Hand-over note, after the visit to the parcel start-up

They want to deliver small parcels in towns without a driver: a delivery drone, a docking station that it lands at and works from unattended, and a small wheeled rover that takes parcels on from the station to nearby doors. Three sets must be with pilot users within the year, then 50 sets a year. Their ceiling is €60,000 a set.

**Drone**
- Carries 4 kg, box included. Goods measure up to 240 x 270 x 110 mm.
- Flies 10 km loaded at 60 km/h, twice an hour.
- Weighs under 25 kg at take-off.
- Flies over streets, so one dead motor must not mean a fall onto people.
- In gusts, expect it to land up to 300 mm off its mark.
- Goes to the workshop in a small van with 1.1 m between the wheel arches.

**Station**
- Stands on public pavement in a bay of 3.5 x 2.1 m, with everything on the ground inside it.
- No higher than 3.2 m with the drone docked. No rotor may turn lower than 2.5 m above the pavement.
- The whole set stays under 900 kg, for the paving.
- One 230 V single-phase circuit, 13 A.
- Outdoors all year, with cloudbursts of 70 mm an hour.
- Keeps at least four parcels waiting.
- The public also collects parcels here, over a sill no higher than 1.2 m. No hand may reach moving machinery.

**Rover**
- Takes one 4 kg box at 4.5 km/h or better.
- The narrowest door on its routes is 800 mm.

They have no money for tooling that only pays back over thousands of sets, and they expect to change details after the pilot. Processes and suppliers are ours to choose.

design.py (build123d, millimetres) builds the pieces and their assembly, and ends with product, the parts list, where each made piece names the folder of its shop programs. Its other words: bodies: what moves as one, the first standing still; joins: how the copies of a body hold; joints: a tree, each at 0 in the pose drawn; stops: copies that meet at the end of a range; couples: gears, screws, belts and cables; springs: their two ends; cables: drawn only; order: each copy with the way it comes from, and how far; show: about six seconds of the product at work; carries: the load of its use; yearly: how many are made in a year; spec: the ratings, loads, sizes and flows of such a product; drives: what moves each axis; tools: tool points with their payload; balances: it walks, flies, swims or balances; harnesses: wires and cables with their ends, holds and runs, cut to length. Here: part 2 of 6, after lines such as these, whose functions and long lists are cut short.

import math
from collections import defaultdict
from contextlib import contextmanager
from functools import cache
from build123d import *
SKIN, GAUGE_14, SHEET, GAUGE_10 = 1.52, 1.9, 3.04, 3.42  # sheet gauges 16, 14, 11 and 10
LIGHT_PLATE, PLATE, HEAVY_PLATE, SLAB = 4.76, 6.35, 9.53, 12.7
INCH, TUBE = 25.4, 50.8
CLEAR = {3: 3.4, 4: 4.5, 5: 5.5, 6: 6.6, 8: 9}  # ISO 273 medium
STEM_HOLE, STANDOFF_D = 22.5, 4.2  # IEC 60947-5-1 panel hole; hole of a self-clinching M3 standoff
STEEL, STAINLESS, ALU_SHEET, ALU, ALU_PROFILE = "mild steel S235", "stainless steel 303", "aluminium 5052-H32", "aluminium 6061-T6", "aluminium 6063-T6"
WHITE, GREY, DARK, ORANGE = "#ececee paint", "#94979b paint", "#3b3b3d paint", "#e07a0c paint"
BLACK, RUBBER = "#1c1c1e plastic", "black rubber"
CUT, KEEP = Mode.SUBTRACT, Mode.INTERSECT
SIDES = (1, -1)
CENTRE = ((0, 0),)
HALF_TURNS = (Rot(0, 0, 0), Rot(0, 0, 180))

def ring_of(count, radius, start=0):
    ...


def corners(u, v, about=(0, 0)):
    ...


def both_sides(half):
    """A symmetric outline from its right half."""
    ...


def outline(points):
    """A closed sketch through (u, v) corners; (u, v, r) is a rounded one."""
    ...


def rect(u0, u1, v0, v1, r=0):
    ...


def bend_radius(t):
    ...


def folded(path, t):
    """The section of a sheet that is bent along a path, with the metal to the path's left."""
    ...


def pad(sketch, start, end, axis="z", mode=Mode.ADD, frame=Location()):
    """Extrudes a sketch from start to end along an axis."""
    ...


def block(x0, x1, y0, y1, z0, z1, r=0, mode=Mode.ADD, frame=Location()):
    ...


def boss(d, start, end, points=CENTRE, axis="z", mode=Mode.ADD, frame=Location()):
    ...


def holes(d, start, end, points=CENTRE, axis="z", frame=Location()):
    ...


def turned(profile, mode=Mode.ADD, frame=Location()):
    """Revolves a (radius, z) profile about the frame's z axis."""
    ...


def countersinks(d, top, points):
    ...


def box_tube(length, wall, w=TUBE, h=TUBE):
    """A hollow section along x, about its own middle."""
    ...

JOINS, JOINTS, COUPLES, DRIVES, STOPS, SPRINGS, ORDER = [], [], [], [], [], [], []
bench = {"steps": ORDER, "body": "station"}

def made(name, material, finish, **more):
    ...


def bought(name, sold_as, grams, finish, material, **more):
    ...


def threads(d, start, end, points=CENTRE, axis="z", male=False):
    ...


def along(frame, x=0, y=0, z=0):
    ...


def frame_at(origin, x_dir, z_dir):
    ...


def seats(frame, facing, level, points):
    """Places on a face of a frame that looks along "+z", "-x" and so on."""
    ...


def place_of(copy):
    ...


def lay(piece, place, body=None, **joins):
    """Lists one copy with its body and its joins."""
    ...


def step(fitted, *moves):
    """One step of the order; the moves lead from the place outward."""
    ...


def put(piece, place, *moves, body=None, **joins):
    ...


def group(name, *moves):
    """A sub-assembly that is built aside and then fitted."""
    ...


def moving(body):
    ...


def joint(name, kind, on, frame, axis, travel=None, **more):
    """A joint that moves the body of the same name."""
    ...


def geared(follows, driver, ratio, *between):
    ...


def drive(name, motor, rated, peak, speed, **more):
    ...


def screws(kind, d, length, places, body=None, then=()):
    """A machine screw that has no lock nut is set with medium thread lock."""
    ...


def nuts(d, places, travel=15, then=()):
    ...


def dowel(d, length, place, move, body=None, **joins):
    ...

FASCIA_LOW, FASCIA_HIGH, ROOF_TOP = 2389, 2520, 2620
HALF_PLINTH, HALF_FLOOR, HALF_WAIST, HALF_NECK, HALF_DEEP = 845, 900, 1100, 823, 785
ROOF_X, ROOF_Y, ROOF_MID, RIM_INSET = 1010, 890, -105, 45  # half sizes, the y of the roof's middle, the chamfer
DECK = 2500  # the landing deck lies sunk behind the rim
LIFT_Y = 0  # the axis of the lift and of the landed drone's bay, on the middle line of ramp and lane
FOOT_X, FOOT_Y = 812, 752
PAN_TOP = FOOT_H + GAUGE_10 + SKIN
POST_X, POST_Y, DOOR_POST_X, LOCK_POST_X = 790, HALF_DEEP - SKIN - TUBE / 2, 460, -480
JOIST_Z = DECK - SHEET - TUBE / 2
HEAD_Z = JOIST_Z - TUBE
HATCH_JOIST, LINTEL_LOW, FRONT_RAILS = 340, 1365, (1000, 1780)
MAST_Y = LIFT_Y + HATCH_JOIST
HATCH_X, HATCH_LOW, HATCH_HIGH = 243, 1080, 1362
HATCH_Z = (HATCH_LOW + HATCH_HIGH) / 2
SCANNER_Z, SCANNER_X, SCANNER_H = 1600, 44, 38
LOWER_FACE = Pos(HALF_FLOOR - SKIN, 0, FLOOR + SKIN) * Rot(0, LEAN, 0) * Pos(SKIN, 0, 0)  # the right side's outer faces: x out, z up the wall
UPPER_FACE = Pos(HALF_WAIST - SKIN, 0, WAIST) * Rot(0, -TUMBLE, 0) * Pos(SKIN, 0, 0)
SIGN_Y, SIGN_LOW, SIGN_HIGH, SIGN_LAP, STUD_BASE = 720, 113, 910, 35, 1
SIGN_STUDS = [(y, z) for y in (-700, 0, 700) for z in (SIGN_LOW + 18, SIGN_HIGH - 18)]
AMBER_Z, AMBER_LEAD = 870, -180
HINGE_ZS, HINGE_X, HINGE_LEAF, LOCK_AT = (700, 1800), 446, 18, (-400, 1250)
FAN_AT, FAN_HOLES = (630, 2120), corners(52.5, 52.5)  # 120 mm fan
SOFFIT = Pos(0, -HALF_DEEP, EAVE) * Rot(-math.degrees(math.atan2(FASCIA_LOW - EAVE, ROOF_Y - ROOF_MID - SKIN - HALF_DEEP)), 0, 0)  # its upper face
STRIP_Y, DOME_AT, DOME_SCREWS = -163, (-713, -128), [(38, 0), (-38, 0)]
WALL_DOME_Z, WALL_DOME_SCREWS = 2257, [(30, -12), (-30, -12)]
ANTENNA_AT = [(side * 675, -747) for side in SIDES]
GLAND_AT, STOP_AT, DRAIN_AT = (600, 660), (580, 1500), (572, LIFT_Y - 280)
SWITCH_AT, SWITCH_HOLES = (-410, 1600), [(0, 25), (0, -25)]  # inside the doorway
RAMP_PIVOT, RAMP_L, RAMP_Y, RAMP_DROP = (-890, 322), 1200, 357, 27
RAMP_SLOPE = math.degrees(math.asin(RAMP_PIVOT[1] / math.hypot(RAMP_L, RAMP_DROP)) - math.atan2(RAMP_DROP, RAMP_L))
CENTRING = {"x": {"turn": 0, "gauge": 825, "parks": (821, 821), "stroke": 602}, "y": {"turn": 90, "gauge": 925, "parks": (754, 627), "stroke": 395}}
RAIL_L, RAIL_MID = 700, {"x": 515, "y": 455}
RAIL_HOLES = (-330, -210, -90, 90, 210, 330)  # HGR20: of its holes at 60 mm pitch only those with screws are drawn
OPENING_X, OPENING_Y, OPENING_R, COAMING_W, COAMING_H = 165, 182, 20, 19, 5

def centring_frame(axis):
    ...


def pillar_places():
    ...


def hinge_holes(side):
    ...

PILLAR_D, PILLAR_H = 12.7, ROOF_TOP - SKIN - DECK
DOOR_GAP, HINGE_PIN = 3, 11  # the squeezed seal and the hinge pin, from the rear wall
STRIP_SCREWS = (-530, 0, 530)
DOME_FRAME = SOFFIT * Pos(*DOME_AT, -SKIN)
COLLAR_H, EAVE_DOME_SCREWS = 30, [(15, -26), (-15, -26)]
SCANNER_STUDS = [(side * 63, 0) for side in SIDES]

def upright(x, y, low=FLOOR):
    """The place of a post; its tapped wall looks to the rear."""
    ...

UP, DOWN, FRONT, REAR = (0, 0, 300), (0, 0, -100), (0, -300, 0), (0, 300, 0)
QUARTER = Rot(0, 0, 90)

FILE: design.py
def weld_frame():
    front = [put("Post", upright(side * POST_X, -POST_Y) * Rot(180, 0, 0), UP, weld="Plinth beam-2") for side in SIDES]
    rear = [put("Post", upright(side * POST_X, POST_Y), UP, weld="Plinth beam-1") for side in SIDES]
    door = [put(piece, upright(x, POST_Y), UP, weld="Plinth beam-1") for piece, x in (("Hinge post", DOOR_POST_X), ("Post", LOCK_POST_X))]
    lintel = put("Lintel", Pos(-POST_X, 0, LINTEL_LOW + TUBE / 2) * QUARTER * Rot(180, 0, 0), (-300, 0, 0), weld=[front[1], rear[1]])
    racks = [[put("Post", upright(POST_X, LIFT_Y + end * (RACK_HALF + TUBE / 2)) * Rot(90, 0, 0), UP, weld="Plinth side-1") for end in SIDES],
             [put("Short post", upright(-POST_X, LIFT_Y + end * (SLOT_HALF + TUBE / 2), LINTEL_LOW + TUBE) * Rot(90, 0, 0), UP, weld=lintel) for end in SIDES]]
    for side, piece, half, levels, posts in zip(SIDES, ("Rack arm", "Charging arm"), (RACK_HALF, SLOT_HALF), (SHELVES, SLOTS), racks):
        for level in levels:
            for end, post in zip(SIDES, posts):
                place = Pos(side * (POST_X + TUBE / 2), LIFT_Y + end * half, level - ARM_WALL) * HALF_TURNS[side > 0] * Rot(90 * (side != end), 0, 0)
                put(piece, place, (side * 500, 0, 0), weld=post)
    rails = [put("Cross rail", Pos(0, -POST_Y, z), FRONT, weld=front) for z in FRONT_RAILS]
    plate = put("Hatch plate", HATCH_FRAME, (0, 100, 0), (0, 0, 1600), weld=rails)
    for angle in (0, 180):
        put("Hatch reveal", Pos(0, SKIN - HALF_DEEP, HATCH_Z) * Rot(0, angle, 0), FRONT, weld=plate)
    weld_hatch_box(plate)
    panel = put("Electrics panel", PANEL_FRAME, (0, -50, 0), (0, 0, 1800), weld=[rear[0], door[0]])
    step([lay("Earth stud", place, weld=panel) for place in seats(PANEL_FRAME, "+z", 0, EARTH_STUDS)], FRONT)
    put("Switch bracket", SWITCH_FRAME, REAR, weld=door[1])
    mast = put("Mast", MAST_FRAME * Pos(0, 0, -TUBE / 2), UP, weld="Mast sill-1")
    heads = [put("Head rail", Pos(side * POST_X, ROOF_MID + 15, HEAD_Z) * QUARTER, UP, weld=[front[k], rear[k], *racks[k]]) for k, side in enumerate(SIDES)]
    put("Cross rail", Pos(0, -POST_Y, HEAD_Z), UP, weld=heads)
    put("Cross rail", Pos(0, POST_Y, HEAD_Z), UP, weld=heads + door)
    joists = [put("Hatch joist", Pos(0, LIFT_Y + end * HATCH_JOIST, JOIST_Z), UP, weld=heads + [mast] * (end > 0)) for end in SIDES]
    put("Hatch tray", TRAY_FRAME, UP, weld=joists)
    joists += [put("Edge joist", centring_frame("x") * turn * Pos(0, -CENTRING["x"]["gauge"], JOIST_Z - DECK), UP, weld=heads) for turn in HALF_TURNS]
    for turn in HALF_TURNS:
        put("Edge beam", centring_frame("y") * turn * Pos(0, -CENTRING["y"]["gauge"], JOIST_Z - DECK), UP, weld=joists)
    return front, rear, door


def weld_skin(front_posts, rear_posts, door_posts):
    """Stitch welds to the frame from inside; corner seams welded outside and ground."""
    apron = put("Front apron", Pos(0, -HALF_DEEP, 0), FRONT, weld=front_posts)
    with group("front wall", FRONT):
        front = put("Front wall", Pos(0, -HALF_DEEP, 0), weld=[apron, *front_posts])
        step([lay("Weld stud", place, weld=front) for place in seats(Pos(0, 0, SCANNER_Z), "+y", SKIN - HALF_DEEP, SCANNER_STUDS)], REAR)
    for k, (turn, rear_piece, lower_piece) in enumerate(zip(HALF_TURNS, ("Rear hinge wall", "Rear lock wall"), ("Lower side wall", "Shutter wall"))):
        out = along(turn, x=300)
        rear = put(rear_piece, Pos(0, HALF_DEEP - SKIN / 2, 0) * turn, REAR, weld=[rear_posts[k], door_posts[k]])
        lower = put(lower_piece, turn, out, weld=[apron, front, rear])
        upper = put("Upper side wall", turn, out, weld=[lower, front, rear])
        put(("Side eave", "Ramp side eave")[k], Location(), out, weld=[upper, rear])
    put("Front eave", Rot(0, 0, 180), FRONT, weld=[front, "Side eave-1", "Ramp side eave-1"])
    put("Shutter reveal", HALF_TURNS[1] * LOWER_FACE, along(HALF_TURNS[1] * LOWER_FACE, x=100), weld="Shutter wall-1")


def fit_fittings():
    """Feet, glands, fans, cameras, lamps and the front's trim."""
    step([lay("Levelling foot", Pos(x, y, 0)) for x, y in corners(FOOT_X, FOOT_Y)], DOWN)
    for x, y in corners(FOOT_X, FOOT_Y):
        nuts(16, [Pos(x, y, PAN_TOP)], 45, then=[(-x / 8, -y / 7, 0), (0, 0, 2600)])  # locks the foot
    glands = [(side * GLAND_AT[0], GLAND_AT[1]) for side in SIDES]  # one for the mains, one for the site's network cable
    step([lay("Cable gland", Pos(x, y, PAN_TOP)) for x, y in glands], (0, 0, 2600))
    step([lay("Gland nut", place) for place in seats(Location(), "-z", PAN_TOP - SKIN, glands)], DOWN)
    for side in SIDES:
        fan = seats(Location(), "-y", HALF_DEEP - SKIN, [(side * FAN_AT[0], FAN_AT[1])])[0]
        put("Filter fan", fan, (0, -200, 0), (0, 0, 700))
        screws("Button screw", 4, 8, seats(fan, "-z", -SKIN, FAN_HOLES))
    scanner = Pos(0, SKIN + STUD_BASE - HALF_DEEP, SCANNER_Z)
    with group("code scanner", (0, 150, 0), (0, 0, 1100)):
        put("Scanner gasket", scanner, FRONT, glue=put("Code scanner", scanner))
    nuts(6, seats(scanner, "+y", 3, SCANNER_STUDS), 150)
    chevron = put("Chevron", Pos(0, -HALF_DEEP, 0), FRONT, glue="Front wall-1")  # an elastic bond, whose thickness is left out
    put("Scanner hood", Pos(0, -HALF_DEEP - SHEET, 0), FRONT, glue=chevron)
    put("Instruction plate", Pos(0, -HALF_DEEP - SHEET, 0), FRONT, glue=chevron)
    camera = Pos(0, -HALF_DEEP, WALL_DOME_Z)
    put("Wall camera", camera, FRONT)
    screws("Button screw", 4, 8, seats(camera, "+y", SKIN, WALL_DOME_SCREWS), then=[(0, 150, 0), (0, 0, 500)])
    put("Light strip", SOFFIT * Pos(0, STRIP_Y, -SKIN), DOWN)
    screws("Button screw", 4, 6, seats(SOFFIT, "+z", 0, [(x, STRIP_Y) for x in STRIP_SCREWS]))
    collar = Pos(DOME_FRAME.position)
    with group("eave camera", DOWN):
        put("Eave camera", collar * Pos(0, 0, -COLLAR_H))
        put("Camera collar", collar, UP)
        screws("Button screw", 4, 8, seats(collar, "+z", 3 - COLLAR_H, EAVE_DOME_SCREWS))
    screws("Tapping screw", 3.5, 13, seats(DOME_FRAME, "+z", SKIN, DOME_SCREWS))


def close_station():
    """The rim, the sign panels, the service door and the ramp."""
    roof = Pos(0, ROOF_MID, 0)
    with group("roof rim", UP):
        rear = put("Rear rim", roof)
        sides = [put(piece, roof * Rot(0, 0, angle), UP, weld=rear) for piece, angle in (("Left rim", 90), ("Right rim", -90))]
        put("Front rim", roof * Rot(0, 0, 180), FRONT, weld=sides)
        step([lay("Roof antenna", roof * Pos(x, y, ROOF_TOP)) for x, y in ANTENNA_AT], UP)
        nuts(12, seats(roof, "-z", ROOF_TOP - SKIN, ANTENNA_AT), 30)
    screws("Button screw", 5, 10, [place * Pos(0, 0, PILLAR_H + SKIN) for place in pillar_places()])
    for k, turn in enumerate(HALF_TURNS):
        face = turn * UPPER_FACE
        with group(f"sign panel {k + 1}", along(face, x=30), along(face, z=-150)):
            panel = put("Sign panel", face * Pos(STUD_BASE, 0, 0))
            step([lay("Weld stud", place, weld=panel) for place in seats(face, "-x", STUD_BASE, SIGN_STUDS)], along(face, x=-30))
            put("Sign gasket", face * Pos(STUD_BASE, 0, 0), along(face, x=-30), glue=panel)
        for y, z in SIGN_STUDS:
            nuts(6, seats(face, "-x", -SKIN, [(y, z)]), 20, then=[along(face, y=500 * SIDES[k] - y, z=500 - z), along(turn, x=-900), (0, 600, 0)])
    put("Door lamp", HALF_TURNS[1] * LOWER_FACE * Pos(0, 0, AMBER_Z), along(HALF_TURNS[1] * LOWER_FACE, x=100), glue="Shutter wall-1")
    rear, pin = Pos(0, HALF_DEEP, 0), Pos(HINGE_X, HALF_DEEP + HINGE_PIN, 0)
    put("Door seal", rear, REAR, glue=["Rear hinge wall-1", "Rear lock wall-1"])
    with moving("service door"):
        lock = seats(rear, "+y", DOOR_GAP + SHEET, [LOCK_AT])[0]
        with group("service door", (16, 0, 0), REAR):
            door = put("Service door", rear * Pos(0, DOOR_GAP, 0))
            barrel = put("Lock barrel", lock, REAR)
            put("Ring nut M22", lock * Pos(0, 0, -SHEET - 4), FRONT)
            cam = put("Lock cam", lock, FRONT, body="door lock")
            fit_case("Door switch actuator", seats(rear, "-y", DOOR_GAP, [SWITCH_AT])[0], SWITCH_HOLES, FRONT)
        for z in HINGE_ZS:
            step([lay("Hinge wall leaf", pin * Pos(0, 0, z), "station"), lay("Hinge door leaf", pin * Pos(0, 0, z))], REAR)
        screws("Button screw", 5, 8, seats(rear, "+y", DOOR_GAP + SHEET + 4, hinge_holes(-1)))
    screws("Button screw", 5, 10, seats(rear, "+y", 4, hinge_holes(1)))
    joint("service door", "hinge", "station", pin, (0, 0, -1), [0, 178], after={"door lock": 90}, holds_by="hand")  # shut, the cam lock holds it
    joint("door lock", "hinge", "service door", lock, (0, 0, 1), [0, 90], holds_by=[barrel, cam])
    ramp = Pos(RAMP_PIVOT[0], 0, RAMP_PIVOT[1]) * Rot(0, -RAMP_SLOPE, 0)
    put("Ramp", ramp, (-300, 0, 0))
    for side, facing in zip(SIDES, ("+y", "-y")):
        screws("Button screw", 8, 12, seats(ramp, facing, side * RAMP_Y, CENTRE))


# ======================================================================================================================
# Station: guides and drives. All of this lies behind the skin
# ======================================================================================================================
GUIDE_20, GUIDE_15 = "chrome-plated profile rail HGR20 with HGH20CA carriages", "profile rail MGN15 with MGN15H carriages"
GUIDE_H, CARRIAGE_HOLES, CARRIAGE_THREAD = 30, corners(18, 16), 6  # HGH20CA
MINI_H, MINI_HOLES = 16, corners(12.5, 12.5)  # MGN15H


def rail_20(length, screw_xs):
    with BuildPart() as part:
        pad(outline(both_sides([(10, 0), (10, 6), (7.5, 8.5), (7.5, 11), (10, 13.5), (10, 16), (8.5, 17.5)])), -length / 2, length / 2, "x")
        holes(6, 0, 9, [(x, 0) for x in screw_xs])
        holes(9.5, 9, 17.5, [(x, 0) for x in screw_xs])
    return part.part


@bought("Deck rail", GUIDE_20, 1550, "steel", "bearing steel 100Cr6")
def make_deck_rail():
    return rail_20(RAIL_L, RAIL_HOLES)


@bought("Carriage", GUIDE_20, 300, "steel", "bearing steel 100Cr6", threads=threads(5, GUIDE_H, GUIDE_H - CARRIAGE_THREAD, CARRIAGE_HOLES))
def make_carriage():
    with BuildPart() as part:
        block(-25.2, 25.2, -22, 22, 4.6, GUIDE_H)
        block(-38.7, 38.7, -21, 21, 4.6, GUIDE_H - 1)
        pad(outline(both_sides([(10.05, 0), (10.05, 6), (7.55, 8.5), (7.55, 11), (10.05, 13.5), (10.05, 17.6)])), -40, 40, "x", CUT)
        holes(5, GUIDE_H - CARRIAGE_THREAD, GUIDE_H, CARRIAGE_HOLES)
    return part.part


def fit_rail(piece, place, screw_xs, carriage_xs, body, *moves):
    step([lay(piece, place), *(lay("Carriage", place * Pos(x, 0, 0), body) for x in carriage_xs)], *moves)
    screws("Cap screw", 5, 16, seats(place, "+z", 9, [(x, 0) for x in screw_xs]), then=moves)


def flatted_shaft(d, start, end, mode=Mode.ADD):
    """A shaft with a flat of a tenth of its diameter, or the bore that takes it."""
    pad(Face(Wire.make_circle(d / 2)).cut(rect(0.4 * d, d, -d, d)), start, end, mode=mode)


# ---- Racks
RACK_HALF, SLOT_HALF, ARM_L, ARM_LEG, ARM_WALL, RACK_REACH = 160, 124, 400, TUBE, 3.2, 564  # a battery bears on 45 mm a side, with 3 mm of play
SHELVES = [700 + 300 * k for k in range(5)]
SLOTS = [1520 + 170 * k for k in range(4)]
ARM_HOLE, CHARGE_PLUG, CHARGE_PLUG_D, CHARGE_PLUG_H, CHARGE_HOLE = (24, 30), (92, 125), 16, 10, 18  # the plugs' places are from the battery's middle
PLUG_REACH = POST_X + TUBE / 2 - RACK_REACH - CHARGE_PLUG[1]


@made("Rack arm", STEEL, WHITE)
def make_rack_arm():
    with BuildPart() as part:
        block(0, ARM_L, 0, ARM_LEG, 0, ARM_WALL)
        block(0, ARM_L, 0, ARM_WALL, 0, ARM_LEG)
    return part.part


@made("Charging arm", STEEL, WHITE)
def make_charging_arm():
    """Drilled in both legs, so that it serves either hand."""
    plain = make_rack_arm()
    with BuildPart() as part:
        add(plain)
        for axis in "yz":
            holes(CLEAR[5], 0, ARM_WALL, [ARM_HOLE], axis)
            holes(CHARGE_HOLE, 0, ARM_WALL, [(PLUG_REACH, SLOT_HALF - CHARGE_PLUG[0])], axis)
    return part.part


CHARGER_HOLES = [(ARM_HOLE[0], side * (SLOT_HALF - ARM_HOLE[1])) for side in SIDES]


@bought("Charger", "docking charger for the 12-cell cassette, 230 V 400 W, with two coned spring-contact plugs and temperature monitor", 1400, "aluminium", ALU, threads=threads(4, 0, -8, CHARGER_HOLES))
def make_charger():
    """Hangs under a pair of arms. Its plugs, one to a string, stand up through them, and the battery's weight presses its sockets home."""
    r, tip = CHARGE_PLUG_D / 2, ARM_WALL + CHARGE_PLUG_H
    with BuildPart() as part:
        block(0, 60, -120, 120, -85, 0, 3)
        for y in range(-100, 101, 20):
            block(0, 60, y - 4, y + 4, -85, -75, mode=CUT)
        for y in (side * CHARGE_PLUG[0] for side in SIDES):
            block(50, PLUG_REACH + 16, y - 16, y + 16, -18, 0, 4)
            turned([(0, 0), (r, 0), (r, tip - 5), (r - 4, tip), (0, tip)], frame=Pos(PLUG_REACH, y))
        holes(4, -8, 0, CHARGER_HOLES)
    return part.part


def fit_racks():
    for k, level in enumerate(SLOTS):
        charger, arms = Pos(-POST_X - TUBE / 2, LIFT_Y, level - ARM_WALL), [f"Charging arm-{2 * k + n}" for n in (1, 2)]
        put("Charger", charger, (0, 0, -14.5), (-150, 0, 0), (0, 0, 50), (-350, 0, 0))
        screws("Button screw", 4, 8, seats(charger, "+z", ARM_WALL, CHARGER_HOLES))
        if k:  # the lowest slot waits for the drone's spent battery
            put("Flight battery", Pos(-RACK_REACH, LIFT_Y, level) * Rot(0, 0, -90), (0, 0, 15), (RACK_REACH - 242, 0, 0), (0, 1300, 0), rests=arms)
    for k in (1, 3):
        with group(f"stored container {k}", (255 - RACK_REACH, 0, 0), (0, 0, 45), (0, 1300, 0)):
            fit_container(Pos(RACK_REACH, LIFT_Y, SHELVES[k]) * QUARTER, rests=[f"Rack arm-{2 * k + n}" for n in (1, 2)])


# ---- Lift. Its frame stands on the lift's axis, at the carriage plate's lower edge
MAST_W, MAST_WALL, MAST_LOW, MAST_HIGH = 152.4, 4.8, PAN_TOP + TUBE, JOIST_Z - TUBE / 2
MAST_FRAME = frame_at((0, MAST_Y - TUBE / 2, (MAST_LOW + MAST_HIGH) / 2), (0, 0, 1), (0, -1, 0))  # its front face; y points to the left
LIFT_RAIL_L, LIFT_GAUGE, LIFT_RAIL_HOLES = 2270, 58, range(-1080, 1081, 120)  # every second hole of the HGR20
BED_SEAT, BED_GROOVE, BED_SCREWS = 11, 20.1, [(x, side * 38) for x in range(-1080, 1081, 360) for side in SIDES]
LIFT_LOW, LIFT_STROKE, LIFT_NOW = 182, 2057, 674
LIFT_FRAME = Pos(0, LIFT_Y, LIFT_LOW + LIFT_NOW)
LIFT_H, LIFT_BLOCKS, LIFT_PLATE_T, LIFT_PLATE_HALF = 200, (40, 135), 11, 134
PLATE_BACK = HATCH_JOIST - TUBE / 2 - BED_SEAT - GUIDE_H
PLATE_FRONT = PLATE_BACK - LIFT_PLATE_T
BUFFER_AT, TOP_BUFFER_X = (106, LIFT_Y + PLATE_BACK - LIFT_PLATE_T / 2), 60  # the plate meets the buffers 6 mm past each end of its stroke
BUFFER_H, BRACKET_W, BRACKET_LEG, SILL_FACE = 60, 60, 3 * INCH, MAST_Y - TUBE / 2
LOOP_X, LOOP_R, LOOP_CLAMP_H, LOOP_CLAMP_HOLES = 112, 75, 20, [(14, 0), (-14, 0)]  # the travelling cable hangs between two clamps, in a trough behind the lift
LOOP_ENDS = [seats(LIFT_FRAME, "+y", PLATE_BACK, [(LOOP_X, 90)])[0], seats(Pos(0, LIFT_Y, 0), "-y", PLATE_BACK + 2 * LOOP_R + LOOP_CLAMP_H, [(LOOP_X, 1450)])[0]]
TROUGH_SCREWS = [(MAST_Y, z) for z in (300, 1000, 1440)]
SERVO_AT, SERVO_HOLES, SERVO_PILOT = (0, 100), ring_of(4, 35, 45), 50  # 60 mm flange
# Racks are drawn to their pitch lines and pinions to their pitch circles
BACKLASH = 0.05
LIFT_PINION_D, LIFT_PINION_AT, LIFT_RACK_W, LIFT_RACK_HOLES = 30, 21.5, 17, range(-1000, 1001, 400)
LIFT_RACK_BACK, LIFT_RACK_PITCH = 7, 8.5  # from its holes: the 17 x 17 section has its pitch line 15.5 from the back
LIFT_RACK_X = SERVO_AT[0] + LIFT_PINION_D / 2 + BACKLASH + LIFT_RACK_PITCH
BED_GROOVES = (LIFT_GAUGE, BED_GROOVE / 2 - LIFT_RACK_X - LIFT_RACK_BACK, -LIFT_GAUGE)
TABLE_HOLES, TABLE_H, COLUMN_FOOT, COLUMN_HEAD, COLUMN_H = corners(55, 55), 45, ring_of(4, 42, 45), ring_of(4, 23, 45), 140
LIFT_SERVO = "integrated servo motor 48 V 400 W with absolute encoder, 1.3 N m brake and 10:1 planetary gearbox"
LIFT_RACK = "rack set, module 1.5, with 20-tooth pinion"
TURNTABLE = "hollow rotary table 130, crossed-roller bearing, 20:1 reducer and closed-loop stepper 48 V with absolute encoder"


@made("Mast", STEEL, WHITE)
def make_mast():
    with BuildPart() as part:
        box_tube(MAST_HIGH - MAST_LOW, MAST_WALL, MAST_W)
        holes(6, 0, TUBE / 2, BED_SCREWS)
        holes(5, -MAST_W / 2, 0, [(z - MAST_FRAME.position.Z, 0) for _, z in TROUGH_SCREWS], "y")
    return part.part


@made("Rail bed", ALU, "aluminium")
def make_rail_bed():
    """Its three seats are milled in one set-up, and hold rails and rack parallel and level whatever the welded mast does."""
    with BuildPart() as part:
        block(-LIFT_RAIL_L / 2, LIFT_RAIL_L / 2, -MAST_W / 2, MAST_W / 2, 0, SLAB)
        for y in BED_GROOVES:
            block(-LIFT_RAIL_L / 2, LIFT_RAIL_L / 2, y - BED_GROOVE / 2, y + BED_GROOVE / 2, BED_SEAT, SLAB, mode=CUT)
        holes(5, 0, SLAB, [(x, side * LIFT_GAUGE) for x in LIFT_RAIL_HOLES for side in SIDES] + [(x, -LIFT_RACK_X) for x in LIFT_RACK_HOLES])
        countersinks(6, SLAB, BED_SCREWS)
    return part.part


@made("Cable trough", ALU_SHEET, "aluminium")
def make_cable_trough():
    back, side = LOOP_ENDS[1].position.Y, MAST_W / 2 + SHEET
    with BuildPart() as part:
        pad(folded([(side, MAST_Y - 15), (side, back), (LOOP_X + 28, back), (LOOP_X + 28, back - 25)], SHEET), 240, 1480)
        holes(CLEAR[5], 0, side, TROUGH_SCREWS, "x")
        holes(4, -SHEET, 0, LOOP_CLAMP_HOLES, frame=LOOP_ENDS[1])
    return part.part


@bought("Cable clamp", "two-part strain-relief clamp for an 8.5 mm travelling cable", 20, BLACK, "PA6")
def make_cable_clamp():
    with BuildPart() as part:
        block(-19, 19, -20, 20, 0, 4, 3)
        block(-9, 9, -20, 20, 0, LOOP_CLAMP_H)
        holes(CABLE_SIZES["4x1.5 screened robot cable"], -20, 20, [(0, LOOP_CLAMP_H / 2)], "y")
        holes(CLEAR[4], 0, 4, LOOP_CLAMP_HOLES)
    return part.part


@bought("Lift rail", GUIDE_20, 5000, "steel", "bearing steel 100Cr6")
def make_lift_rail():
    return rail_20(LIFT_RAIL_L, LIFT_RAIL_HOLES)


@bought("Lift rack", LIFT_RACK, 4400, "blackened steel", "steel C45")
def make_lift_rack():
    with BuildPart() as part:
        block(-1080, 1080, -LIFT_RACK_BACK, LIFT_RACK_PITCH, 0, LIFT_RACK_W)
        holes(6, 0, 9, [(x, 0) for x in LIFT_RACK_HOLES])
        holes(9.5, 9, LIFT_RACK_W, [(x, 0) for x in LIFT_RACK_HOLES])
    return part.part


@bought("Lift pinion", LIFT_RACK, 80, "steel", "steel C45")
def make_lift_pinion():
    with BuildPart() as part:
        boss(LIFT_PINION_D, 0, 17)
        flatted_shaft(14, 0, 17, CUT)
    return part.part


@made("Buffer bracket", STEEL, DARK)
def make_buffer_bracket():
    """Leads a buffer's blow into the mast's sill."""
    with BuildPart() as part:
        block(-BRACKET_W / 2, BRACKET_W / 2, 0, BRACKET_LEG, 0, PLATE)
        block(-BRACKET_W / 2, BRACKET_W / 2, 0, PLATE, 0, TUBE)
        holes(8, 0, PLATE, [(0, SILL_FACE - BUFFER_AT[1])])
    return part.part


@bought("Lift buffer", "rubber buffer 50 x 60 with M8 stud", 170, RUBBER, "rubber NR", threads=threads(8, 0, -12, male=True))
def make_lift_buffer():
    with BuildPart() as part:
        turned([(0, -12), (4, -12), (4, 0), (25, 0), (25, BUFFER_H, 6), (0, BUFFER_H)])
    return part.part


@bought("Top buffer", "self-adhesive rubber buffer 40 x 12", 18, RUBBER, "rubber NR")
def make_top_buffer():
    with BuildPart() as part:
        turned([(0, -12), (20, -12, 3), (20, 0), (0, 0)])
    return part.part


@made("Lift plate", STEEL, GREY)
def make_lift_plate(back=PLATE_BACK):
    """Its back is milled flat once the arm is welded on."""
    with BuildPart() as part:
        pad(outline(both_sides([(LIFT_PLATE_HALF, 0, 4), (LIFT_PLATE_HALF, 112, 4), (96, 112, 8), (96, LIFT_H, 4)])), PLATE_FRONT, back, "y")
        holes(CLEAR[5], PLATE_FRONT, back, lift_plate_screws(), "y")
        holes(CLEAR[5], PLATE_FRONT, back, SERVO_HOLES, "y", Pos(SERVO_AT[0], 0, SERVO_AT[1]))
        holes(SERVO_PILOT + 0.4, PLATE_FRONT, back, [SERVO_AT], "y")  # the play sets the pinion's backlash
        holes(4, -SLAB, SLAB, LOOP_CLAMP_HOLES, frame=LIFT_FRAME.inverse() * LOOP_ENDS[0])
    return part.part


def lift_plate_screws():
    return [(side * LIFT_GAUGE + x, level + z) for side in SIDES for level in LIFT_BLOCKS for z, x in CARRIAGE_HOLES]


JUNCTION_AT, JUNCTION_HOLES = (150, 160), [(-50, 0), (50, 0)]
LIFT_ARM_X, LIFT_ARM_LOW = 90, 50


@made("Lift arm", STEEL, GREY)
def make_lift_arm():
    with BuildPart() as part:
        pad(folded([(LIFT_ARM_X, LIFT_ARM_LOW), (LIFT_ARM_X, LIFT_H), (-LIFT_ARM_X, LIFT_H), (-LIFT_ARM_X, LIFT_ARM_LOW)], LIGHT_PLATE), -80, PLATE_FRONT, "y")
        pad(outline([(-80, LIFT_ARM_LOW), (215, LIFT_ARM_LOW), (-80, 150)]), -LIFT_ARM_X, LIFT_ARM_X, "x", CUT)
        holes(5, LIFT_H - LIGHT_PLATE, LIFT_H, TABLE_HOLES)
        holes(44, LIFT_H - LIGHT_PLATE, LIFT_H)
        holes(4, 0, LIFT_ARM_X, JUNCTION_HOLES, "x", Pos(0, *JUNCTION_AT))
    return part.part


@bought("Lift motor", LIFT_SERVO, 2830, BLACK, ALU, threads=threads(5, 0, -10, SERVO_HOLES))
def make_lift_motor():
    with BuildPart() as part:
        boss(SERVO_PILOT, 0, 5)
        block(-31, 31, -31, 31, -14, 0, 4)
        boss(60, -70, -14)
        block(-30, 30, -30, 30, -190, -70, 6)
        holes(14.1, -20, 5)
        holes(5, -10, 0, SERVO_HOLES)
    return part.part


@bought("Lift motor shaft", LIFT_SERVO, 70, "steel", "steel C45")
def make_lift_motor_shaft():
    with BuildPart() as part:
        boss(14, -19.9, LIFT_PINION_AT)
        flatted_shaft(13.97, LIFT_PINION_AT, LIFT_PINION_AT + 17)
    return part.part


@bought("Lift junction", "power and CAN distributor, IP65, three M12 ports, the two for the steppers fused at 3 A", 160, "#d8b020 plastic", "PA6")
def make_lift_junction():
    with BuildPart() as part:
        block(-58, 58, -15, 15, 0, 4, 4)
        block(-42, 42, -22, 22, 0, 34, 4)
        holes(CLEAR[4], 0, 4, JUNCTION_HOLES)
        sockets("Lift junction")
    return part.part


@bought("Turntable", TURNTABLE, 2100, "black anodised aluminium", ALU)
def make_turntable():
    with BuildPart() as part:
        block(-65, 65, -65, 65, 0, 10, 6)
        boss(124, 10, 32)
        block(-21, 21, 55, 165, 0, 42, 3)
        holes(70.1, 0, 32)
        holes(CLEAR[5], 0, 10, TABLE_HOLES)
    return part.part


@bought("Turntable output", TURNTABLE, 700, "steel", "steel C45", threads=threads(5, TABLE_H, TABLE_H - 10, COLUMN_FOOT))
def make_turntable_output():
    with BuildPart() as part:
        turned([(20, 2), (35, 2), (35, 32.1), (50, 32.1), (50, TABLE_H), (20, TABLE_H)])
        holes(5, TABLE_H - 10, TABLE_H, COLUMN_FOOT)
    return part.part


COLUMN_BORE, COLUMN_D, COLUMN_FLANGE, COLUMN_FLANGE_T, COLUMN_PORT = 25, 62, 100, 8, 20


@made("Fork column", ALU, "aluminium")
def make_fork_column():
    with BuildPart() as part:
        boss(COLUMN_FLANGE, 0, COLUMN_FLANGE_T)
        boss(COLUMN_D, 0, COLUMN_H)
        holes(COLUMN_BORE, 0, COLUMN_H)
        holes(CLEAR[5], 0, COLUMN_FLANGE_T, COLUMN_FOOT)
        holes(5, COLUMN_H - 12, COLUMN_H, COLUMN_HEAD)
        holes(4.2, COLUMN_H - 15, COLUMN_H, COLUMN_HEAD)
        holes(COLUMN_PORT, 0, COLUMN_D, [(0, 105)], "x")  # cable way
    return part.part


# ---- Telescopic fork, x along its reach. A pinion drives the middle stage; two belted pinions on that stage double its travel
FORK_HALF, FORK_END, FORK_STAGE, FORK_WIDE = 175, 152, RACK_REACH / 2, 95
FORK_GAUGES, FORK_RAIL_HOLES, FORK_PAD = (76, 44), (-160, -80, 40, 120, 160), 4
FORK_PINION_D, FORK_RACK_HOLES, FORK_MOTOR_HOLES, PULLEY_D = 20, (-120, 120), ring_of(4, 14, 45), 16
FORK_RACK_BACK, FORK_RACK_PITCH, FORK_RACK_FACE = 5, 4, 6  # from its holes: the 10 mm section has its pitch line 9 from the back
DRIVE_Y, SPINDLE_Y, RACK_OFF = -14, 12, FORK_PINION_D / 2 + BACKLASH + FORK_RACK_PITCH
STOP_PIN, STOP_PIN_L, STOP_LANES, OVERTRAVEL = 6, 18, (46, -17), 2  # at its stops a carriage still has 2.6 mm of rail before it
CONE_AT, CONE_R, CONE_TIP, CONE_H = (95, 27), 10.5, 4.5, 12  # two cones on the blade find their sockets in container or battery from 6 mm off
SPINDLES = [(-FORK_END, SPINDLE_Y), (FORK_END, SPINDLE_Y)]
SPINDLE_D, JOURNAL_D, BEARING_D, BEARING_LIP = 5.97, 8.005, 16, 1.1  # flatted seat of pinion and pulley; k5 journal, outside and flange of an F688 bearing
BEARING_SEAT = 15.99  # M7
SPINDLE_LOW, JOURNAL_LOW, JOURNAL_HIGH, SPINDLE_HIGH = -15.3, -8.3, SLAB + 1.4, SLAB + 15.6
FORK_TOP = LIFT_H + TABLE_H + COLUMN_H + 2 * (PLATE + MINI_H) + SLAB + FORK_PAD
FORK_MOTOR = "closed-loop stepper NEMA 17, 48 V 0.8 N m, with driver, absolute encoder and 3:1 planetary gearbox"
FORK_RACK = "rack set, module 1, with 20-tooth pinion"


def rail_points(gauge):
    return [(x, side * gauge) for x in FORK_RAIL_HOLES for side in SIDES]


def block_points(gauge):
    return [(x - FORK_STAGE / 2, y + side * gauge) for x, y in MINI_HOLES for side in SIDES]


def rack_points(y):
    return [(x, y) for x in FORK_RACK_HOLES]


def end_stops(stage):
    return [(side * (FORK_STAGE / 2 + OVERTRAVEL + STOP_PIN), STOP_LANES[stage]) for side in SIDES]


def stop_dog(stage):
    """The pin of a moving stage, which runs between the two end stops."""
    return [(-FORK_STAGE / 2, STOP_LANES[stage])]


def fit_stop_pins(plate, frame, facing, level, points):
    for place in seats(frame, facing, level, points):
        dowel(STOP_PIN, STOP_PIN_L, place * Pos(0, 0, -PLATE), along(place, z=30), press=plate)


def cone_socket(wall=0):
    """The profile of the hollow that takes a locating cone; with a wall, of the sheet that is formed over it."""
    depth = CONE_H - FORK_PAD + 1
    return [(0, 0), (CONE_R + 1 + 1.25 * wall, 0), (CONE_TIP + 0.3 + wall / 2, depth + wall), (0, depth + wall)]


@made("Fork base", ALU, "aluminium")
def make_fork_base():
    with BuildPart() as part:
        block(-FORK_HALF, FORK_HALF, -FORK_WIDE, FORK_WIDE, -PLATE, 0, 8)
        holes(3, -PLATE, 0, rail_points(FORK_GAUGES[0]))
        holes(CLEAR[3], -PLATE, 0, rack_points(SPINDLE_Y + RACK_OFF))
        holes(CLEAR[3], -PLATE, 0, FORK_MOTOR_HOLES, frame=Pos(FORK_END, DRIVE_Y))
        holes(18.4, -PLATE, 0, [(FORK_END, DRIVE_Y)])
        holes(STOP_PIN, -PLATE, 0, end_stops(0))
        countersinks(5, 0, COLUMN_HEAD)
    return part.part


@made("Fork middle stage", ALU, "aluminium")
def make_fork_middle_stage():
    with BuildPart() as part:
        block(-FORK_HALF, FORK_HALF, -FORK_WIDE, FORK_WIDE, 0, SLAB, 8)
        for side in SIDES:
            block(-120, 200, side * 58, side * 120, 0, SLAB, 12, CUT)
        block(-105, 105, -18, 26, 0, SLAB, 12, CUT)
        holes(3, 0, SLAB, rail_points(FORK_GAUGES[1]))
        holes(CLEAR[3], 0, SLAB, block_points(FORK_GAUGES[0]) + rack_points(DRIVE_Y - RACK_OFF))
        holes(STOP_PIN, 0, SLAB, stop_dog(0) + end_stops(1))
        holes(BEARING_SEAT, 0, SLAB, SPINDLES)
    return part.part


@made("Fork blade", ALU, "aluminium")
def make_fork_blade():
    with BuildPart() as part:
        block(-FORK_HALF, FORK_HALF, -65, 65, 0, PLATE, 8)
        holes(CLEAR[3], 0, PLATE, block_points(FORK_GAUGES[1]) + rack_points(SPINDLE_Y - RACK_OFF))
        holes(STOP_PIN, 0, PLATE, stop_dog(1))
        holes(4, 0, PLATE, screws_of(HALF_TURNS, [CONE_AT]))
    return part.part


@made("Locating cone", "PA12", BLACK)
def make_locating_cone():
    with BuildPart() as part:
        turned([(1.4, 0), (CONE_R, 0), (CONE_R, FORK_PAD), (CONE_TIP, CONE_H), (1.4, CONE_H)])
    return part.part


def fit_cones(face, sheet, points, length):
    step([lay("Locating cone", face * Pos(*p)) for p in points], UP)
    screws("Tapping screw", 3.5, length, seats(face, "-z", -sheet, points))


@made("Fork pad", "rubber EPDM", RUBBER)
def make_fork_pad():
    with BuildPart() as part:
        block(-120, 120, -12, 12, 0, FORK_PAD, 4)
    return part.part


@bought("Fork rail", GUIDE_15, 370, "steel", "stainless steel 420")
def make_fork_rail():
    with BuildPart() as part:
        pad(outline(both_sides([(7.5, 0), (7.5, 5.5), (6.3, 7), (7.5, 8.5), (7.5, 10)])), -FORK_HALF, FORK_HALF, "x")
        holes(3.5, 0, 5.5, [(x, 0) for x in FORK_RAIL_HOLES])
        holes(6, 5.5, 10, [(x, 0) for x in FORK_RAIL_HOLES])
    return part.part


@bought("Fork carriage", GUIDE_15, 92, "steel", "stainless steel 420", threads=threads(3, MINI_H, MINI_H - 5, MINI_HOLES))
def make_fork_carriage():
    with BuildPart() as part:
        block(-29.4, 29.4, -16, 16, 4, MINI_H)
        pad(outline(both_sides([(7.55, 0), (7.55, 5.5), (6.35, 7), (7.55, 8.5), (7.55, 10.1)])), -30, 30, "x", CUT)
        holes(3, MINI_H - 5, MINI_H, MINI_HOLES)
    return part.part


@bought("Fork rack", FORK_RACK, 140, "blackened steel", "steel C45", threads=threads(3, 0, FORK_RACK_FACE, rack_points(0)))
def make_fork_rack():
    with BuildPart() as part:
        block(-168, 168, -FORK_RACK_PITCH, FORK_RACK_BACK, 0, FORK_RACK_FACE)
        holes(3, 0, FORK_RACK_FACE, rack_points(0))
    return part.part


@bought("Fork pinion", FORK_RACK, 15, "steel", "steel C45")
def make_fork_pinion():
    with BuildPart() as part:
        boss(FORK_PINION_D, 0, 7)
        flatted_shaft(6, 0, 7, CUT)
    return part.part


@bought("Fork pulley", "toothed pulley GT2, 26 teeth, 6 mm D-bore", 5, "aluminium", ALU)
def make_fork_pulley():
    with BuildPart() as part:
        turned([(0, 0), (9.5, 0), (9.5, 0.5), (PULLEY_D / 2, 0.5), (PULLEY_D / 2, 6.7), (9.5, 6.7), (9.5, 7.2), (0, 7.2)])  # its teeth are left out
        flatted_shaft(6, 0, 7.2, CUT)
    return part.part


@bought("Fork belt", "toothed belt GT2, 6 x 660", 7, RUBBER, "rubber CR")
def make_fork_belt():
    with BuildPart() as part:
        with BuildSketch():
            SlotCenterToCenter(2 * FORK_END, PULLEY_D + 2.4)
            SlotCenterToCenter(2 * FORK_END, PULLEY_D, mode=CUT)
        extrude(amount=6)
    return part.part


def spindle_end(shoulder, end):
    return [(JOURNAL_D / 2, shoulder), (SPINDLE_D / 2, shoulder), (SPINDLE_D / 2, end - math.copysign(0.5, end)), (SPINDLE_D / 2 - 0.5, end), (0, end)]


def fork_spindle(profile):
    with BuildPart() as part:
        turned(profile)
        for low, high in ((SPINDLE_LOW, JOURNAL_LOW), (JOURNAL_HIGH, SPINDLE_HIGH)):
            block(0.4 * SPINDLE_D, JOURNAL_D, -JOURNAL_D, JOURNAL_D, low, high, mode=CUT)
    return part.part

@made("Rear spindle", STAINLESS, "stainless steel")
def make_rear_spindle():
    return fork_spindle(spindle_end(JOURNAL_LOW, SPINDLE_LOW)[::-1] + spindle_end(JOURNAL_HIGH, JOURNAL_HIGH + 7.2))


@made("Front spindle", STAINLESS, "stainless steel")
def make_front_spindle():
    return fork_spindle([(0, -BEARING_LIP), (JOURNAL_D / 2 - 0.5, -BEARING_LIP), (JOURNAL_D / 2, 0.5 - BEARING_LIP), *spindle_end(JOURNAL_HIGH, SPINDLE_HIGH)])


FORK_BEARING = "flanged ball bearing F688ZZ, 8 x 16 x 5"


@bought("Bearing outer ring", FORK_BEARING, 3, "steel", "bearing steel 100Cr6")
def make_bearing_outer_ring():
    with BuildPart() as part:
        turned([(5.25, -BEARING_LIP), (9, -BEARING_LIP), (9, 0), (BEARING_D / 2, 0), (BEARING_D / 2, 5 - BEARING_LIP), (5.25, 5 - BEARING_LIP)])
    return part.part


@bought("Bearing inner ring", FORK_BEARING, 1, "steel", "bearing steel 100Cr6")
def make_bearing_inner_ring():
    with BuildPart() as part:
        turned([(4, -BEARING_LIP), (5.2, -BEARING_LIP), (5.2, 5 - BEARING_LIP), (4, 5 - BEARING_LIP)])
    return part.part


@bought("Fork motor", FORK_MOTOR, 720, BLACK, ALU, threads=threads(3, 0, -8, FORK_MOTOR_HOLES))
def make_fork_motor():
    with BuildPart() as part:
        boss(18, 0, 2)
        boss(40, -32, 0)
        block(-21, 21, -21, 21, -105, -32, 4)
        holes(6.1, -10, 2)
        holes(3, -8, 0, FORK_MOTOR_HOLES)
    return part.part


@bought("Fork motor shaft", FORK_MOTOR, 7, "steel", "steel C45")
def make_fork_motor_shaft():
    with BuildPart() as part:
        boss(SPINDLE_D, -9.9, PLATE + 8.3)
        flatted_shaft(SPINDLE_D, PLATE + 8.3, 21.5)
    return part.part


def fit_fork_stage(top, gauge, body):
    step([lay("Fork rail", top * Pos(0, side * gauge, 0)) for side in SIDES], UP)
    screws("Cap screw", 3, 12, seats(top, "+z", 5.5, rail_points(gauge)))
    step([lay("Fork carriage", top * Pos(-FORK_STAGE / 2, side * gauge, 0), body) for side in SIDES], along(top, x=-67), UP, (250, 0, 0), (0, 1300, 0))


def fit_fork(column):
    """Flats carry the torque of pinions and pulleys; retaining compound keeps them on their shoulders."""
    base = column * Pos(0, 0, COLUMN_H + PLATE)
    middle = base * Pos(0, 0, MINI_H)
    blade = middle * Pos(0, 0, SLAB + MINI_H)
    put("Fork column", column, UP)
    screws("Cap screw", 5, 16, seats(column, "+z", COLUMN_FLANGE_T, COLUMN_FOOT))
    with group("fork base", UP):
        fit_stop_pins(put("Fork base", base), base, "+z", 0, end_stops(0))
        fixed_rack = put("Fork rack", base * Pos(0, SPINDLE_Y + RACK_OFF, 0), UP)
        screws("Button screw", 3, 10, seats(base, "-z", -PLATE, rack_points(SPINDLE_Y + RACK_OFF)))
        seat = base * Pos(FORK_END, DRIVE_Y, -PLATE)
        motor = step([lay("Fork motor", seat), lay("Fork motor shaft", seat, "reach pinion")], DOWN)
        screws("Button screw", 3, 10, seats(seat, "+z", PLATE, FORK_MOTOR_HOLES))
        pinion = put("Fork pinion", seat * Pos(0, 0, PLATE + 8.3), UP, body="reach pinion", glue=motor[1])
        fit_fork_stage(base, FORK_GAUGES[0], "fork reach")
    screws("Countersunk screw", 5, 16, seats(base, "+z", 0, COLUMN_HEAD))
    with moving("fork reach"):
        with group("fork middle stage", UP):
            plate, pulleys, pinions = put("Fork middle stage", middle), [], []
            fit_stop_pins(plate, middle, "-z", 0, stop_dog(0))
            fit_stop_pins(plate, middle, "+z", SLAB, end_stops(1))
            for point, piece, pinion_z in zip(SPINDLES, ("Rear spindle", "Front spindle"), (SPINDLE_LOW, SPINDLE_HIGH - 7)):
                axis, body, rings = middle * Pos(*point), piece.lower(), []
                for face, way in ((axis, DOWN), (axis * Pos(0, 0, SLAB) * Rot(180, 0, 0), UP)):  # the outer rings have a transition fit, and their flanges locate them
                    rings.append(step([lay("Bearing outer ring", face, press=plate), lay("Bearing inner ring", face, body)], way)[1])
                spindle = put(piece, axis, UP, body=body, press=rings)
                pulleys.append(put("Fork pulley", axis * Pos(0, 0, JOURNAL_HIGH), UP, body=body, glue=spindle))
                pinions.append(put("Fork pinion", axis * Pos(0, 0, pinion_z), UP if pinion_z > 0 else DOWN, body=body, glue=spindle))
                joint(body, "hinge", "fork reach", axis, (0, 0, 1))
            belt = lay("Fork belt", middle * Pos(0, SPINDLE_Y, JOURNAL_HIGH + 0.6))
            bench["steps"].append({"put": [belt], "in_place": "wound"})  # an endless belt, which goes on together with its pulleys
            driven_rack = put("Fork rack", middle * Pos(0, DRIVE_Y - RACK_OFF, 0) * Rot(180, 0, 0), DOWN)
            screws("Button screw", 3, 16, seats(middle, "+z", SLAB, rack_points(DRIVE_Y - RACK_OFF)))
        screws("Button screw", 3, 16, seats(middle, "+z", SLAB, block_points(FORK_GAUGES[0])))
        fit_fork_stage(middle * Pos(0, 0, SLAB), FORK_GAUGES[1], "fork blade")
    with moving("fork blade"):
        with group("fork blade", UP):
            top = put("Fork blade", blade)
            fit_stop_pins(top, blade, "-z", 0, stop_dog(1))
            fit_cones(blade * Pos(0, 0, PLATE), PLATE, screws_of(HALF_TURNS, [CONE_AT]), 16)
            blade_rack = put("Fork rack", blade * Pos(0, SPINDLE_Y - RACK_OFF, 0) * Rot(180, 0, 0), DOWN)
            screws("Button screw", 3, 10, seats(blade, "+z", PLATE, rack_points(SPINDLE_Y - RACK_OFF)))
            step([lay("Fork pad", blade * Pos(0, side * 50, PLATE), glue=top) for side in SIDES], UP)
        screws("Button screw", 3, 10, seats(blade, "+z", PLATE, block_points(FORK_GAUGES[1])))
    turn = 360 / (math.pi * FORK_PINION_D)
    joint("fork reach", "slide", "fork turn", middle, (1, 0, 0), [0, FORK_STAGE], after={"fork turn": 90})
    joint("fork blade", "slide", "fork reach", blade, (1, 0, 0), [0, FORK_STAGE])
    joint("reach pinion", "hinge", "fork turn", seat, (0, 0, 1))
    geared("reach pinion", "fork reach", turn, pinion, driven_rack)
    geared("rear spindle", "fork reach", turn, pinions[0], fixed_rack)
    COUPLES.append({"follows": "front spindle", "drive": "rear spindle", "between": pulleys[::-1], "belt": belt})
    geared("fork blade", "front spindle", 1 / turn, blade_rack, pinions[1])
    drive("fork reach", motor, 130, 200, 150)


def fit_lift():
    out = [(0, -60, 0), (250, 0, 0), (0, 300, 0), (0, 0, 2500)]
    step([lay("Top buffer", Pos(side * TOP_BUFFER_X, BUFFER_AT[1], TRAY_FRAME.position.Z - SHEET), glue="Hatch tray-1") for side in SIDES], DOWN, *out)
    bed, level = MAST_FRAME * Pos(0, 0, BED_SEAT), LIFT_FRAME.position.Z - MAST_FRAME.position.Z
    with group("lift guideway", *out):
        put("Rail bed", MAST_FRAME, glue="Mast-1")  # set plumb on epoxy chocking, which fills the mast's bow; the screws are tightened once it is hard
        rack = put("Lift rack", bed * Pos(0, -LIFT_RACK_X, 0), FRONT)
        screws("Cap screw", 5, 16, seats(place_of(rack), "+z", 9, [(x, 0) for x in LIFT_RACK_HOLES]))
        for side in SIDES:
            fit_rail("Lift rail", bed * Pos(0, side * LIFT_GAUGE, 0), LIFT_RAIL_HOLES, [level + z for z in LIFT_BLOCKS], "lift", FRONT)
    screws("Countersunk screw", 6, 20, seats(MAST_FRAME, "+z", SLAB, BED_SCREWS), then=out)
    step([lay("Lift buffer", Pos(side * BUFFER_AT[0], BUFFER_AT[1], PAN_TOP + PLATE)) for side in SIDES], (0, 0, 500), *out)  # set with medium thread lock
    put("Cable trough", Location(), (100, 0, 0), (0, 100, 0), (0, 0, 2500))
    screws("Button screw", 5, 10, seats(Location(), "+x", MAST_W / 2 + SHEET, TROUGH_SCREWS), then=[(100, 0, 0), (0, 100, 0), (0, 0, 2500)])
    fit_case("Cable clamp", LOOP_ENDS[1], LOOP_CLAMP_HOLES, (0, -50, 0), (150, 0, 0), (0, 600, 0))
    seat, table = seats(LIFT_FRAME, "+y", PLATE_FRONT, [SERVO_AT])[0], LIFT_FRAME * Pos(0, 0, LIFT_H)
    by_the_door = [(280, 0, 0), (0, 1300, 0)]
    with moving("lift"):
        with group("lift carriage", (0, -60, 0), *by_the_door):
            plate = put("Lift plate", LIFT_FRAME)
            put("Lift arm", LIFT_FRAME, FRONT, weld=plate)
            motor = step([lay("Lift motor", seat), lay("Lift motor shaft", seat, "lift pinion")], (0, -420, 0))
            screws("Cap screw", 5, 20, seats(seat, "+z", LIFT_PLATE_T, SERVO_HOLES))
            pinion = put("Lift pinion", seat * Pos(0, 0, LIFT_PINION_AT), REAR, body="lift pinion", glue=motor[1])  # driven by its flat, kept on by retaining compound
            junction = seats(LIFT_FRAME, "+x", LIFT_ARM_X, [JUNCTION_AT])[0]
            put("Lift junction", junction, (100, 0, 0))
            screws("Button screw", 4, 8, seats(junction, "+z", 4, JUNCTION_HOLES))
            fit_case("Cable clamp", LOOP_ENDS[0], LOOP_CLAMP_HOLES, REAR)
        screws("Cap screw", 5, 16, seats(LIFT_FRAME, "-y", PLATE_FRONT, lift_plate_screws()), then=[(0, -400, 0), *by_the_door])
        turntable = step([lay("Turntable", table), lay("Turntable output", table, "fork turn")], (0, 0, 20), *by_the_door)
        screws("Cap screw", 5, 16, seats(table, "+z", 10, TABLE_HOLES))
    joint("lift", "slide", "station", LIFT_FRAME, (0, 0, 1), [-LIFT_NOW, LIFT_STROKE - LIFT_NOW], after={"roof hatch": LID_STROKE})
    joint("lift pinion", "hinge", "lift", seat, (0, 0, 1))
    joint("fork turn", "hinge", "lift", table, (0, 0, 1), [-135, 135])
    geared("lift pinion", "lift", 360 / (math.pi * LIFT_PINION_D), pinion, rack)
    drive("lift", motor, 700, 1500, 400, brake=True)
    drive("fork turn", turntable, 7, 10, 60)
    with moving("fork turn"):
        fit_fork(table * Pos(0, 0, TABLE_H) * Rot(0, 0, -90))


# ---- The two hatches share one lead screw drive: x along the screw, z = 0 on its mounting face
HATCH_DRIVE = "lead screw actuator: sealed DC motor 24 V 40 W with encoder and limit switches, self-locking Tr10 x 3"
SCREW_L, SCREW_Z, SCREW_LEAD = 460, 16, 3
DRIVE_FEET, END_FEET, NUT_HOLES = corners(30, 21, (-47, 0)), [(SCREW_L - 6, side * 21) for side in SIDES], [(0, 10), (0, -10)]
LID_STROKE, LID_GAP, LID_GAUGE, LID_SCREW_Y = 400, 1.5, 228, -278
TRAY_FRAME = Pos(0, LIFT_Y, DECK - SHEET - LIGHT_PLATE - LID_GAP - GUIDE_H)
LID_DRIVE, LID_RAIL_X = Pos(-25, LID_SCREW_Y, 0), 165
HATCH_FRAME = frame_at((0, TUBE / 2 + SHEET - POST_Y, HATCH_Z), (0, 0, 1), (0, 1, 0))  # x up, y to the right
HATCH_STROKE, HATCH_DOOR_Y, HATCH_SCREW_Y, HATCH_GROOVE = 320, 270, 328, (2, 4.2)
FRONT_DRIVE = Pos(HATCH_STROKE + 16, HATCH_SCREW_Y, 0) * Rot(0, 0, 180)
HATCH_GUIDE_L, HATCH_GUIDE_X, HATCH_GUIDE_HOLES = 660, 170, [(x, 8) for x in (-300, 0, 300)]
HATCH_GUIDE = [(-10, 0), (16, 0), (16, 8), (-10, 8), (-10, HATCH_GROOVE[1]), (0.3, HATCH_GROOVE[1]), (0.3, HATCH_GROOVE[0]), (-10, HATCH_GROOVE[0])]
HATCH_GUIDES = [Pos(HATCH_GUIDE_X, 0, 0) * turn * Pos(0, HATCH_DOOR_Y, 0) for turn in HALF_TURNS]
HATCH_DOOR_Z = 2.3


@bought("Hatch motor", HATCH_DRIVE, 380, BLACK, ALU)
def make_hatch_motor():
    with BuildPart() as part:
        block(-85, -9, -27, 27, 0, 4, 3)
        pad(rect(-15, 15, 2, 29, 5), -95, 0, "x")
        holes(10.1, -10, 0, [(0, SCREW_Z)], "x")
        holes(CLEAR[4], 0, 4, DRIVE_FEET)
    return part.part


@bought("Hatch lead screw", HATCH_DRIVE, 240, "stainless steel", STAINLESS)
def make_hatch_lead_screw():
    with BuildPart() as part:
        boss(10, -9.9, SCREW_L, [(0, SCREW_Z)], "x")
    return part.part


@bought("Hatch screw bearing", HATCH_DRIVE, 40, "aluminium", ALU)
def make_hatch_screw_bearing():
    with BuildPart() as part:
        pad(outline(both_sides([(27, 0), (27, 4), (14, 4), (14, 28, 6)])), SCREW_L - 12, SCREW_L, "x")
        holes(10.1, 0, SCREW_L, [(0, SCREW_Z)], "x")
        holes(CLEAR[4], 0, 4, END_FEET)
    return part.part


@bought("Hatch nut block", HATCH_DRIVE, 60, "brass", "phosphor bronze", threads=threads(4, GUIDE_H, GUIDE_H - 8, NUT_HOLES))
def make_hatch_nut_block():
    with BuildPart() as part:
        block(-15, 15, -15, 15, 5, GUIDE_H)
        holes(10.1, -15, 15, [(0, SCREW_Z)], "x")
        holes(4, GUIDE_H - 8, GUIDE_H, NUT_HOLES)
    return part.part


TRAY_HALF, TRAY_ENDS = HATCH_JOIST - TUBE / 2, (-200, 600)


@made("Hatch tray", STEEL, WHITE)
def make_hatch_tray():
    """Carries the lid's rails, and catches the rain that runs off the lid."""
    with BuildPart() as part:
        pad(folded([(-TRAY_HALF, 26), (-TRAY_HALF, -SHEET), (TRAY_HALF, -SHEET), (TRAY_HALF, 26)], SHEET), *TRAY_ENDS, "x")
        block(-OPENING_X, OPENING_X, -OPENING_Y, OPENING_Y, -SHEET, 0, 10, CUT)
        holes(5, -SHEET, 0, [(LID_RAIL_X + x, side * LID_GAUGE) for x in RAIL_HOLES for side in SIDES])
        holes(4, -SHEET, 0, DRIVE_FEET + END_FEET, frame=LID_DRIVE)
        holes(20.4, -SHEET, 0, [DRAIN_AT], frame=Pos(0, -LIFT_Y))
    return part.part


@bought("Tray dam", "self-adhesive EPDM strip 8 x 10", 55, RUBBER, "rubber EPDM")
def make_tray_dam():
    with BuildPart() as part:
        pad(outline(both_sides([(TRAY_HALF - SHEET, 0, bend_radius(SHEET)), (TRAY_HALF - SHEET, 10)])), 0, 8, "x")
    return part.part


@bought("Drain pipe", "PVC pipe 20 x 1.5, 2370 long, with a flanged inlet", 290, "grey plastic", "PVC")
def make_drain_pipe():
    with BuildPart() as part:
        turned([(8.5, -2370), (10, -2370), (10, 0), (16, 0), (15, 1), (8.5, 1)])
    return part.part


@made("Roof hatch lid", ALU_SHEET, GREY)
def make_roof_hatch_lid():
    with BuildPart() as part:
        block(-OPENING_X - 20, OPENING_X + 20, LID_SCREW_Y - 20, LID_GAUGE + 26, 0, LIGHT_PLATE, 8)
        countersinks(5, LIGHT_PLATE, [(x, y + side * LID_GAUGE) for x, y in CARRIAGE_HOLES for side in SIDES])
        countersinks(4, LIGHT_PLATE, [(x, y + LID_SCREW_Y) for x, y in NUT_HOLES])
    return part.part


@bought("Hatch kerb", "self-adhesive EPDM strip 8 x 20", 260, RUBBER, "rubber EPDM")
def make_hatch_kerb():
    """Stands round the tray's opening, under the overhanging lid."""
    with BuildPart() as part:
        block(-OPENING_X - 9, OPENING_X + 9, -OPENING_Y - 9, OPENING_Y + 9, 0, 20, 19)
        block(-OPENING_X - 1, OPENING_X + 1, -OPENING_Y - 1, OPENING_Y + 1, 0, 20, 11, CUT)
    return part.part


@made("Hatch plate", STEEL, WHITE)
def make_hatch_plate():
    half, scanner = HATCH_HIGH - HATCH_Z, SCANNER_Z - HATCH_Z
    with BuildPart() as part:
        block(FRONT_RAILS[0] - HATCH_Z - 70, FRONT_RAILS[1] - HATCH_Z + 10, -305, 370, -SHEET, 0, 4)
        block(-half, half, -HATCH_X, HATCH_X, -SHEET, 0, 2, CUT)
        block(scanner - 130, scanner + 110, -200, 200, -SHEET, 0, 20, CUT)
        holes(4, -SHEET, 0, DRIVE_FEET + END_FEET, frame=FRONT_DRIVE)
        for guide in HATCH_GUIDES:
            holes(4, -SHEET, 0, HATCH_GUIDE_HOLES, frame=guide)
    return part.part


# The transfer box. The fork works in it only while the door is shut; the door opens once the fork has left, and a hand in the light curtain cuts every drive
NEST = Pos(0, -520, HATCH_LOW + 2)  # under the middle of a seated container
NEST_HALF, NEST_ENDS, NEST_STOPS = 134, 168, corners(105, 153.5)
BOX_HALF, BOX_FLOOR, BOX_ROOF, BOX_ENDS = HATCH_X + 0.5, -67, 309, 195
BOX_MIDDLE = NEST * Pos(0, 0, (BOX_FLOOR + BOX_ROOF) / 2)
STICK, STICK_LEAD, HATCH_STICK_L, DOOR_STICK_L = 24, 70, 478, 760  # light curtains: section, the lead from the end, lengths
HATCH_STICK = Pos(0, STICK / 2 + 1 - BOX_ENDS, (BOX_FLOOR - BOX_ROOF) / 2)
HATCH_CURTAIN = "type 4 safety light curtain 24 V, 14 mm resolution, 478 long, with its mirror"
DOOR_CURTAIN = "type 4 safety light curtain 24 V, 40 mm resolution, 760 long, with blanking for the docked rover and its mirror"
DOOR_FOOT = HATCH_LOW - HATCH_Z - 1


def stick_holes(length):
    return [(side * (length / 2 - 30), 0) for side in SIDES]


def light_stick(piece, length):
    with BuildPart() as part:
        block(-length / 2, length / 2, -STICK / 2, STICK / 2, 0, STICK, 2)
        block(4 - length / 2, length / 2 - 4, -6, 6, STICK - 1, STICK, mode=CUT)
        holes(4, 0, 8, stick_holes(length))
        sockets(piece)
    return part.part


@bought("Hatch light curtain", HATCH_CURTAIN, 330, "#d8b020 paint", ALU, threads=threads(4, 0, 8, stick_holes(HATCH_STICK_L)))
def make_hatch_light_curtain():
    return light_stick("Hatch light curtain", HATCH_STICK_L)


@bought("Hatch mirror", HATCH_CURTAIN, 260, "#d8b020 paint", ALU, threads=threads(4, 0, 8, stick_holes(HATCH_STICK_L)))
def make_hatch_mirror():
    return light_stick("Hatch mirror", HATCH_STICK_L)


@bought("Door light curtain", DOOR_CURTAIN, 500, "#d8b020 paint", ALU, threads=threads(4, 0, 8, stick_holes(DOOR_STICK_L)))
def make_door_light_curtain():
    return light_stick("Door light curtain", DOOR_STICK_L)


@bought("Door mirror", DOOR_CURTAIN, 400, "#d8b020 paint", ALU, threads=threads(4, 0, 8, stick_holes(DOOR_STICK_L)))
def make_door_mirror():
    return light_stick("Door mirror", DOOR_STICK_L)


@made("Hatch box", STEEL, WHITE)
def make_hatch_box():
    """The lower or the upper half. The holes for sensor and lead in the roof are drains in the floor."""
    floor = HATCH_STICK.position.Z
    with BuildPart() as part:
        pad(folded([(BOX_HALF, 0), (BOX_HALF, floor), (-BOX_HALF, floor), (-BOX_HALF, 0)], GAUGE_14), -BOX_ENDS, BOX_ENDS, "y")
        holes(STEM_HOLE, floor - GAUGE_14, floor)
        holes(CLEAR[4], -GAUGE_14, 0, stick_holes(HATCH_STICK_L), frame=HATCH_STICK)
        holes(15, -GAUGE_14, 0, [(STICK_LEAD - HATCH_STICK_L / 2, 0)], frame=HATCH_STICK)
    return part.part
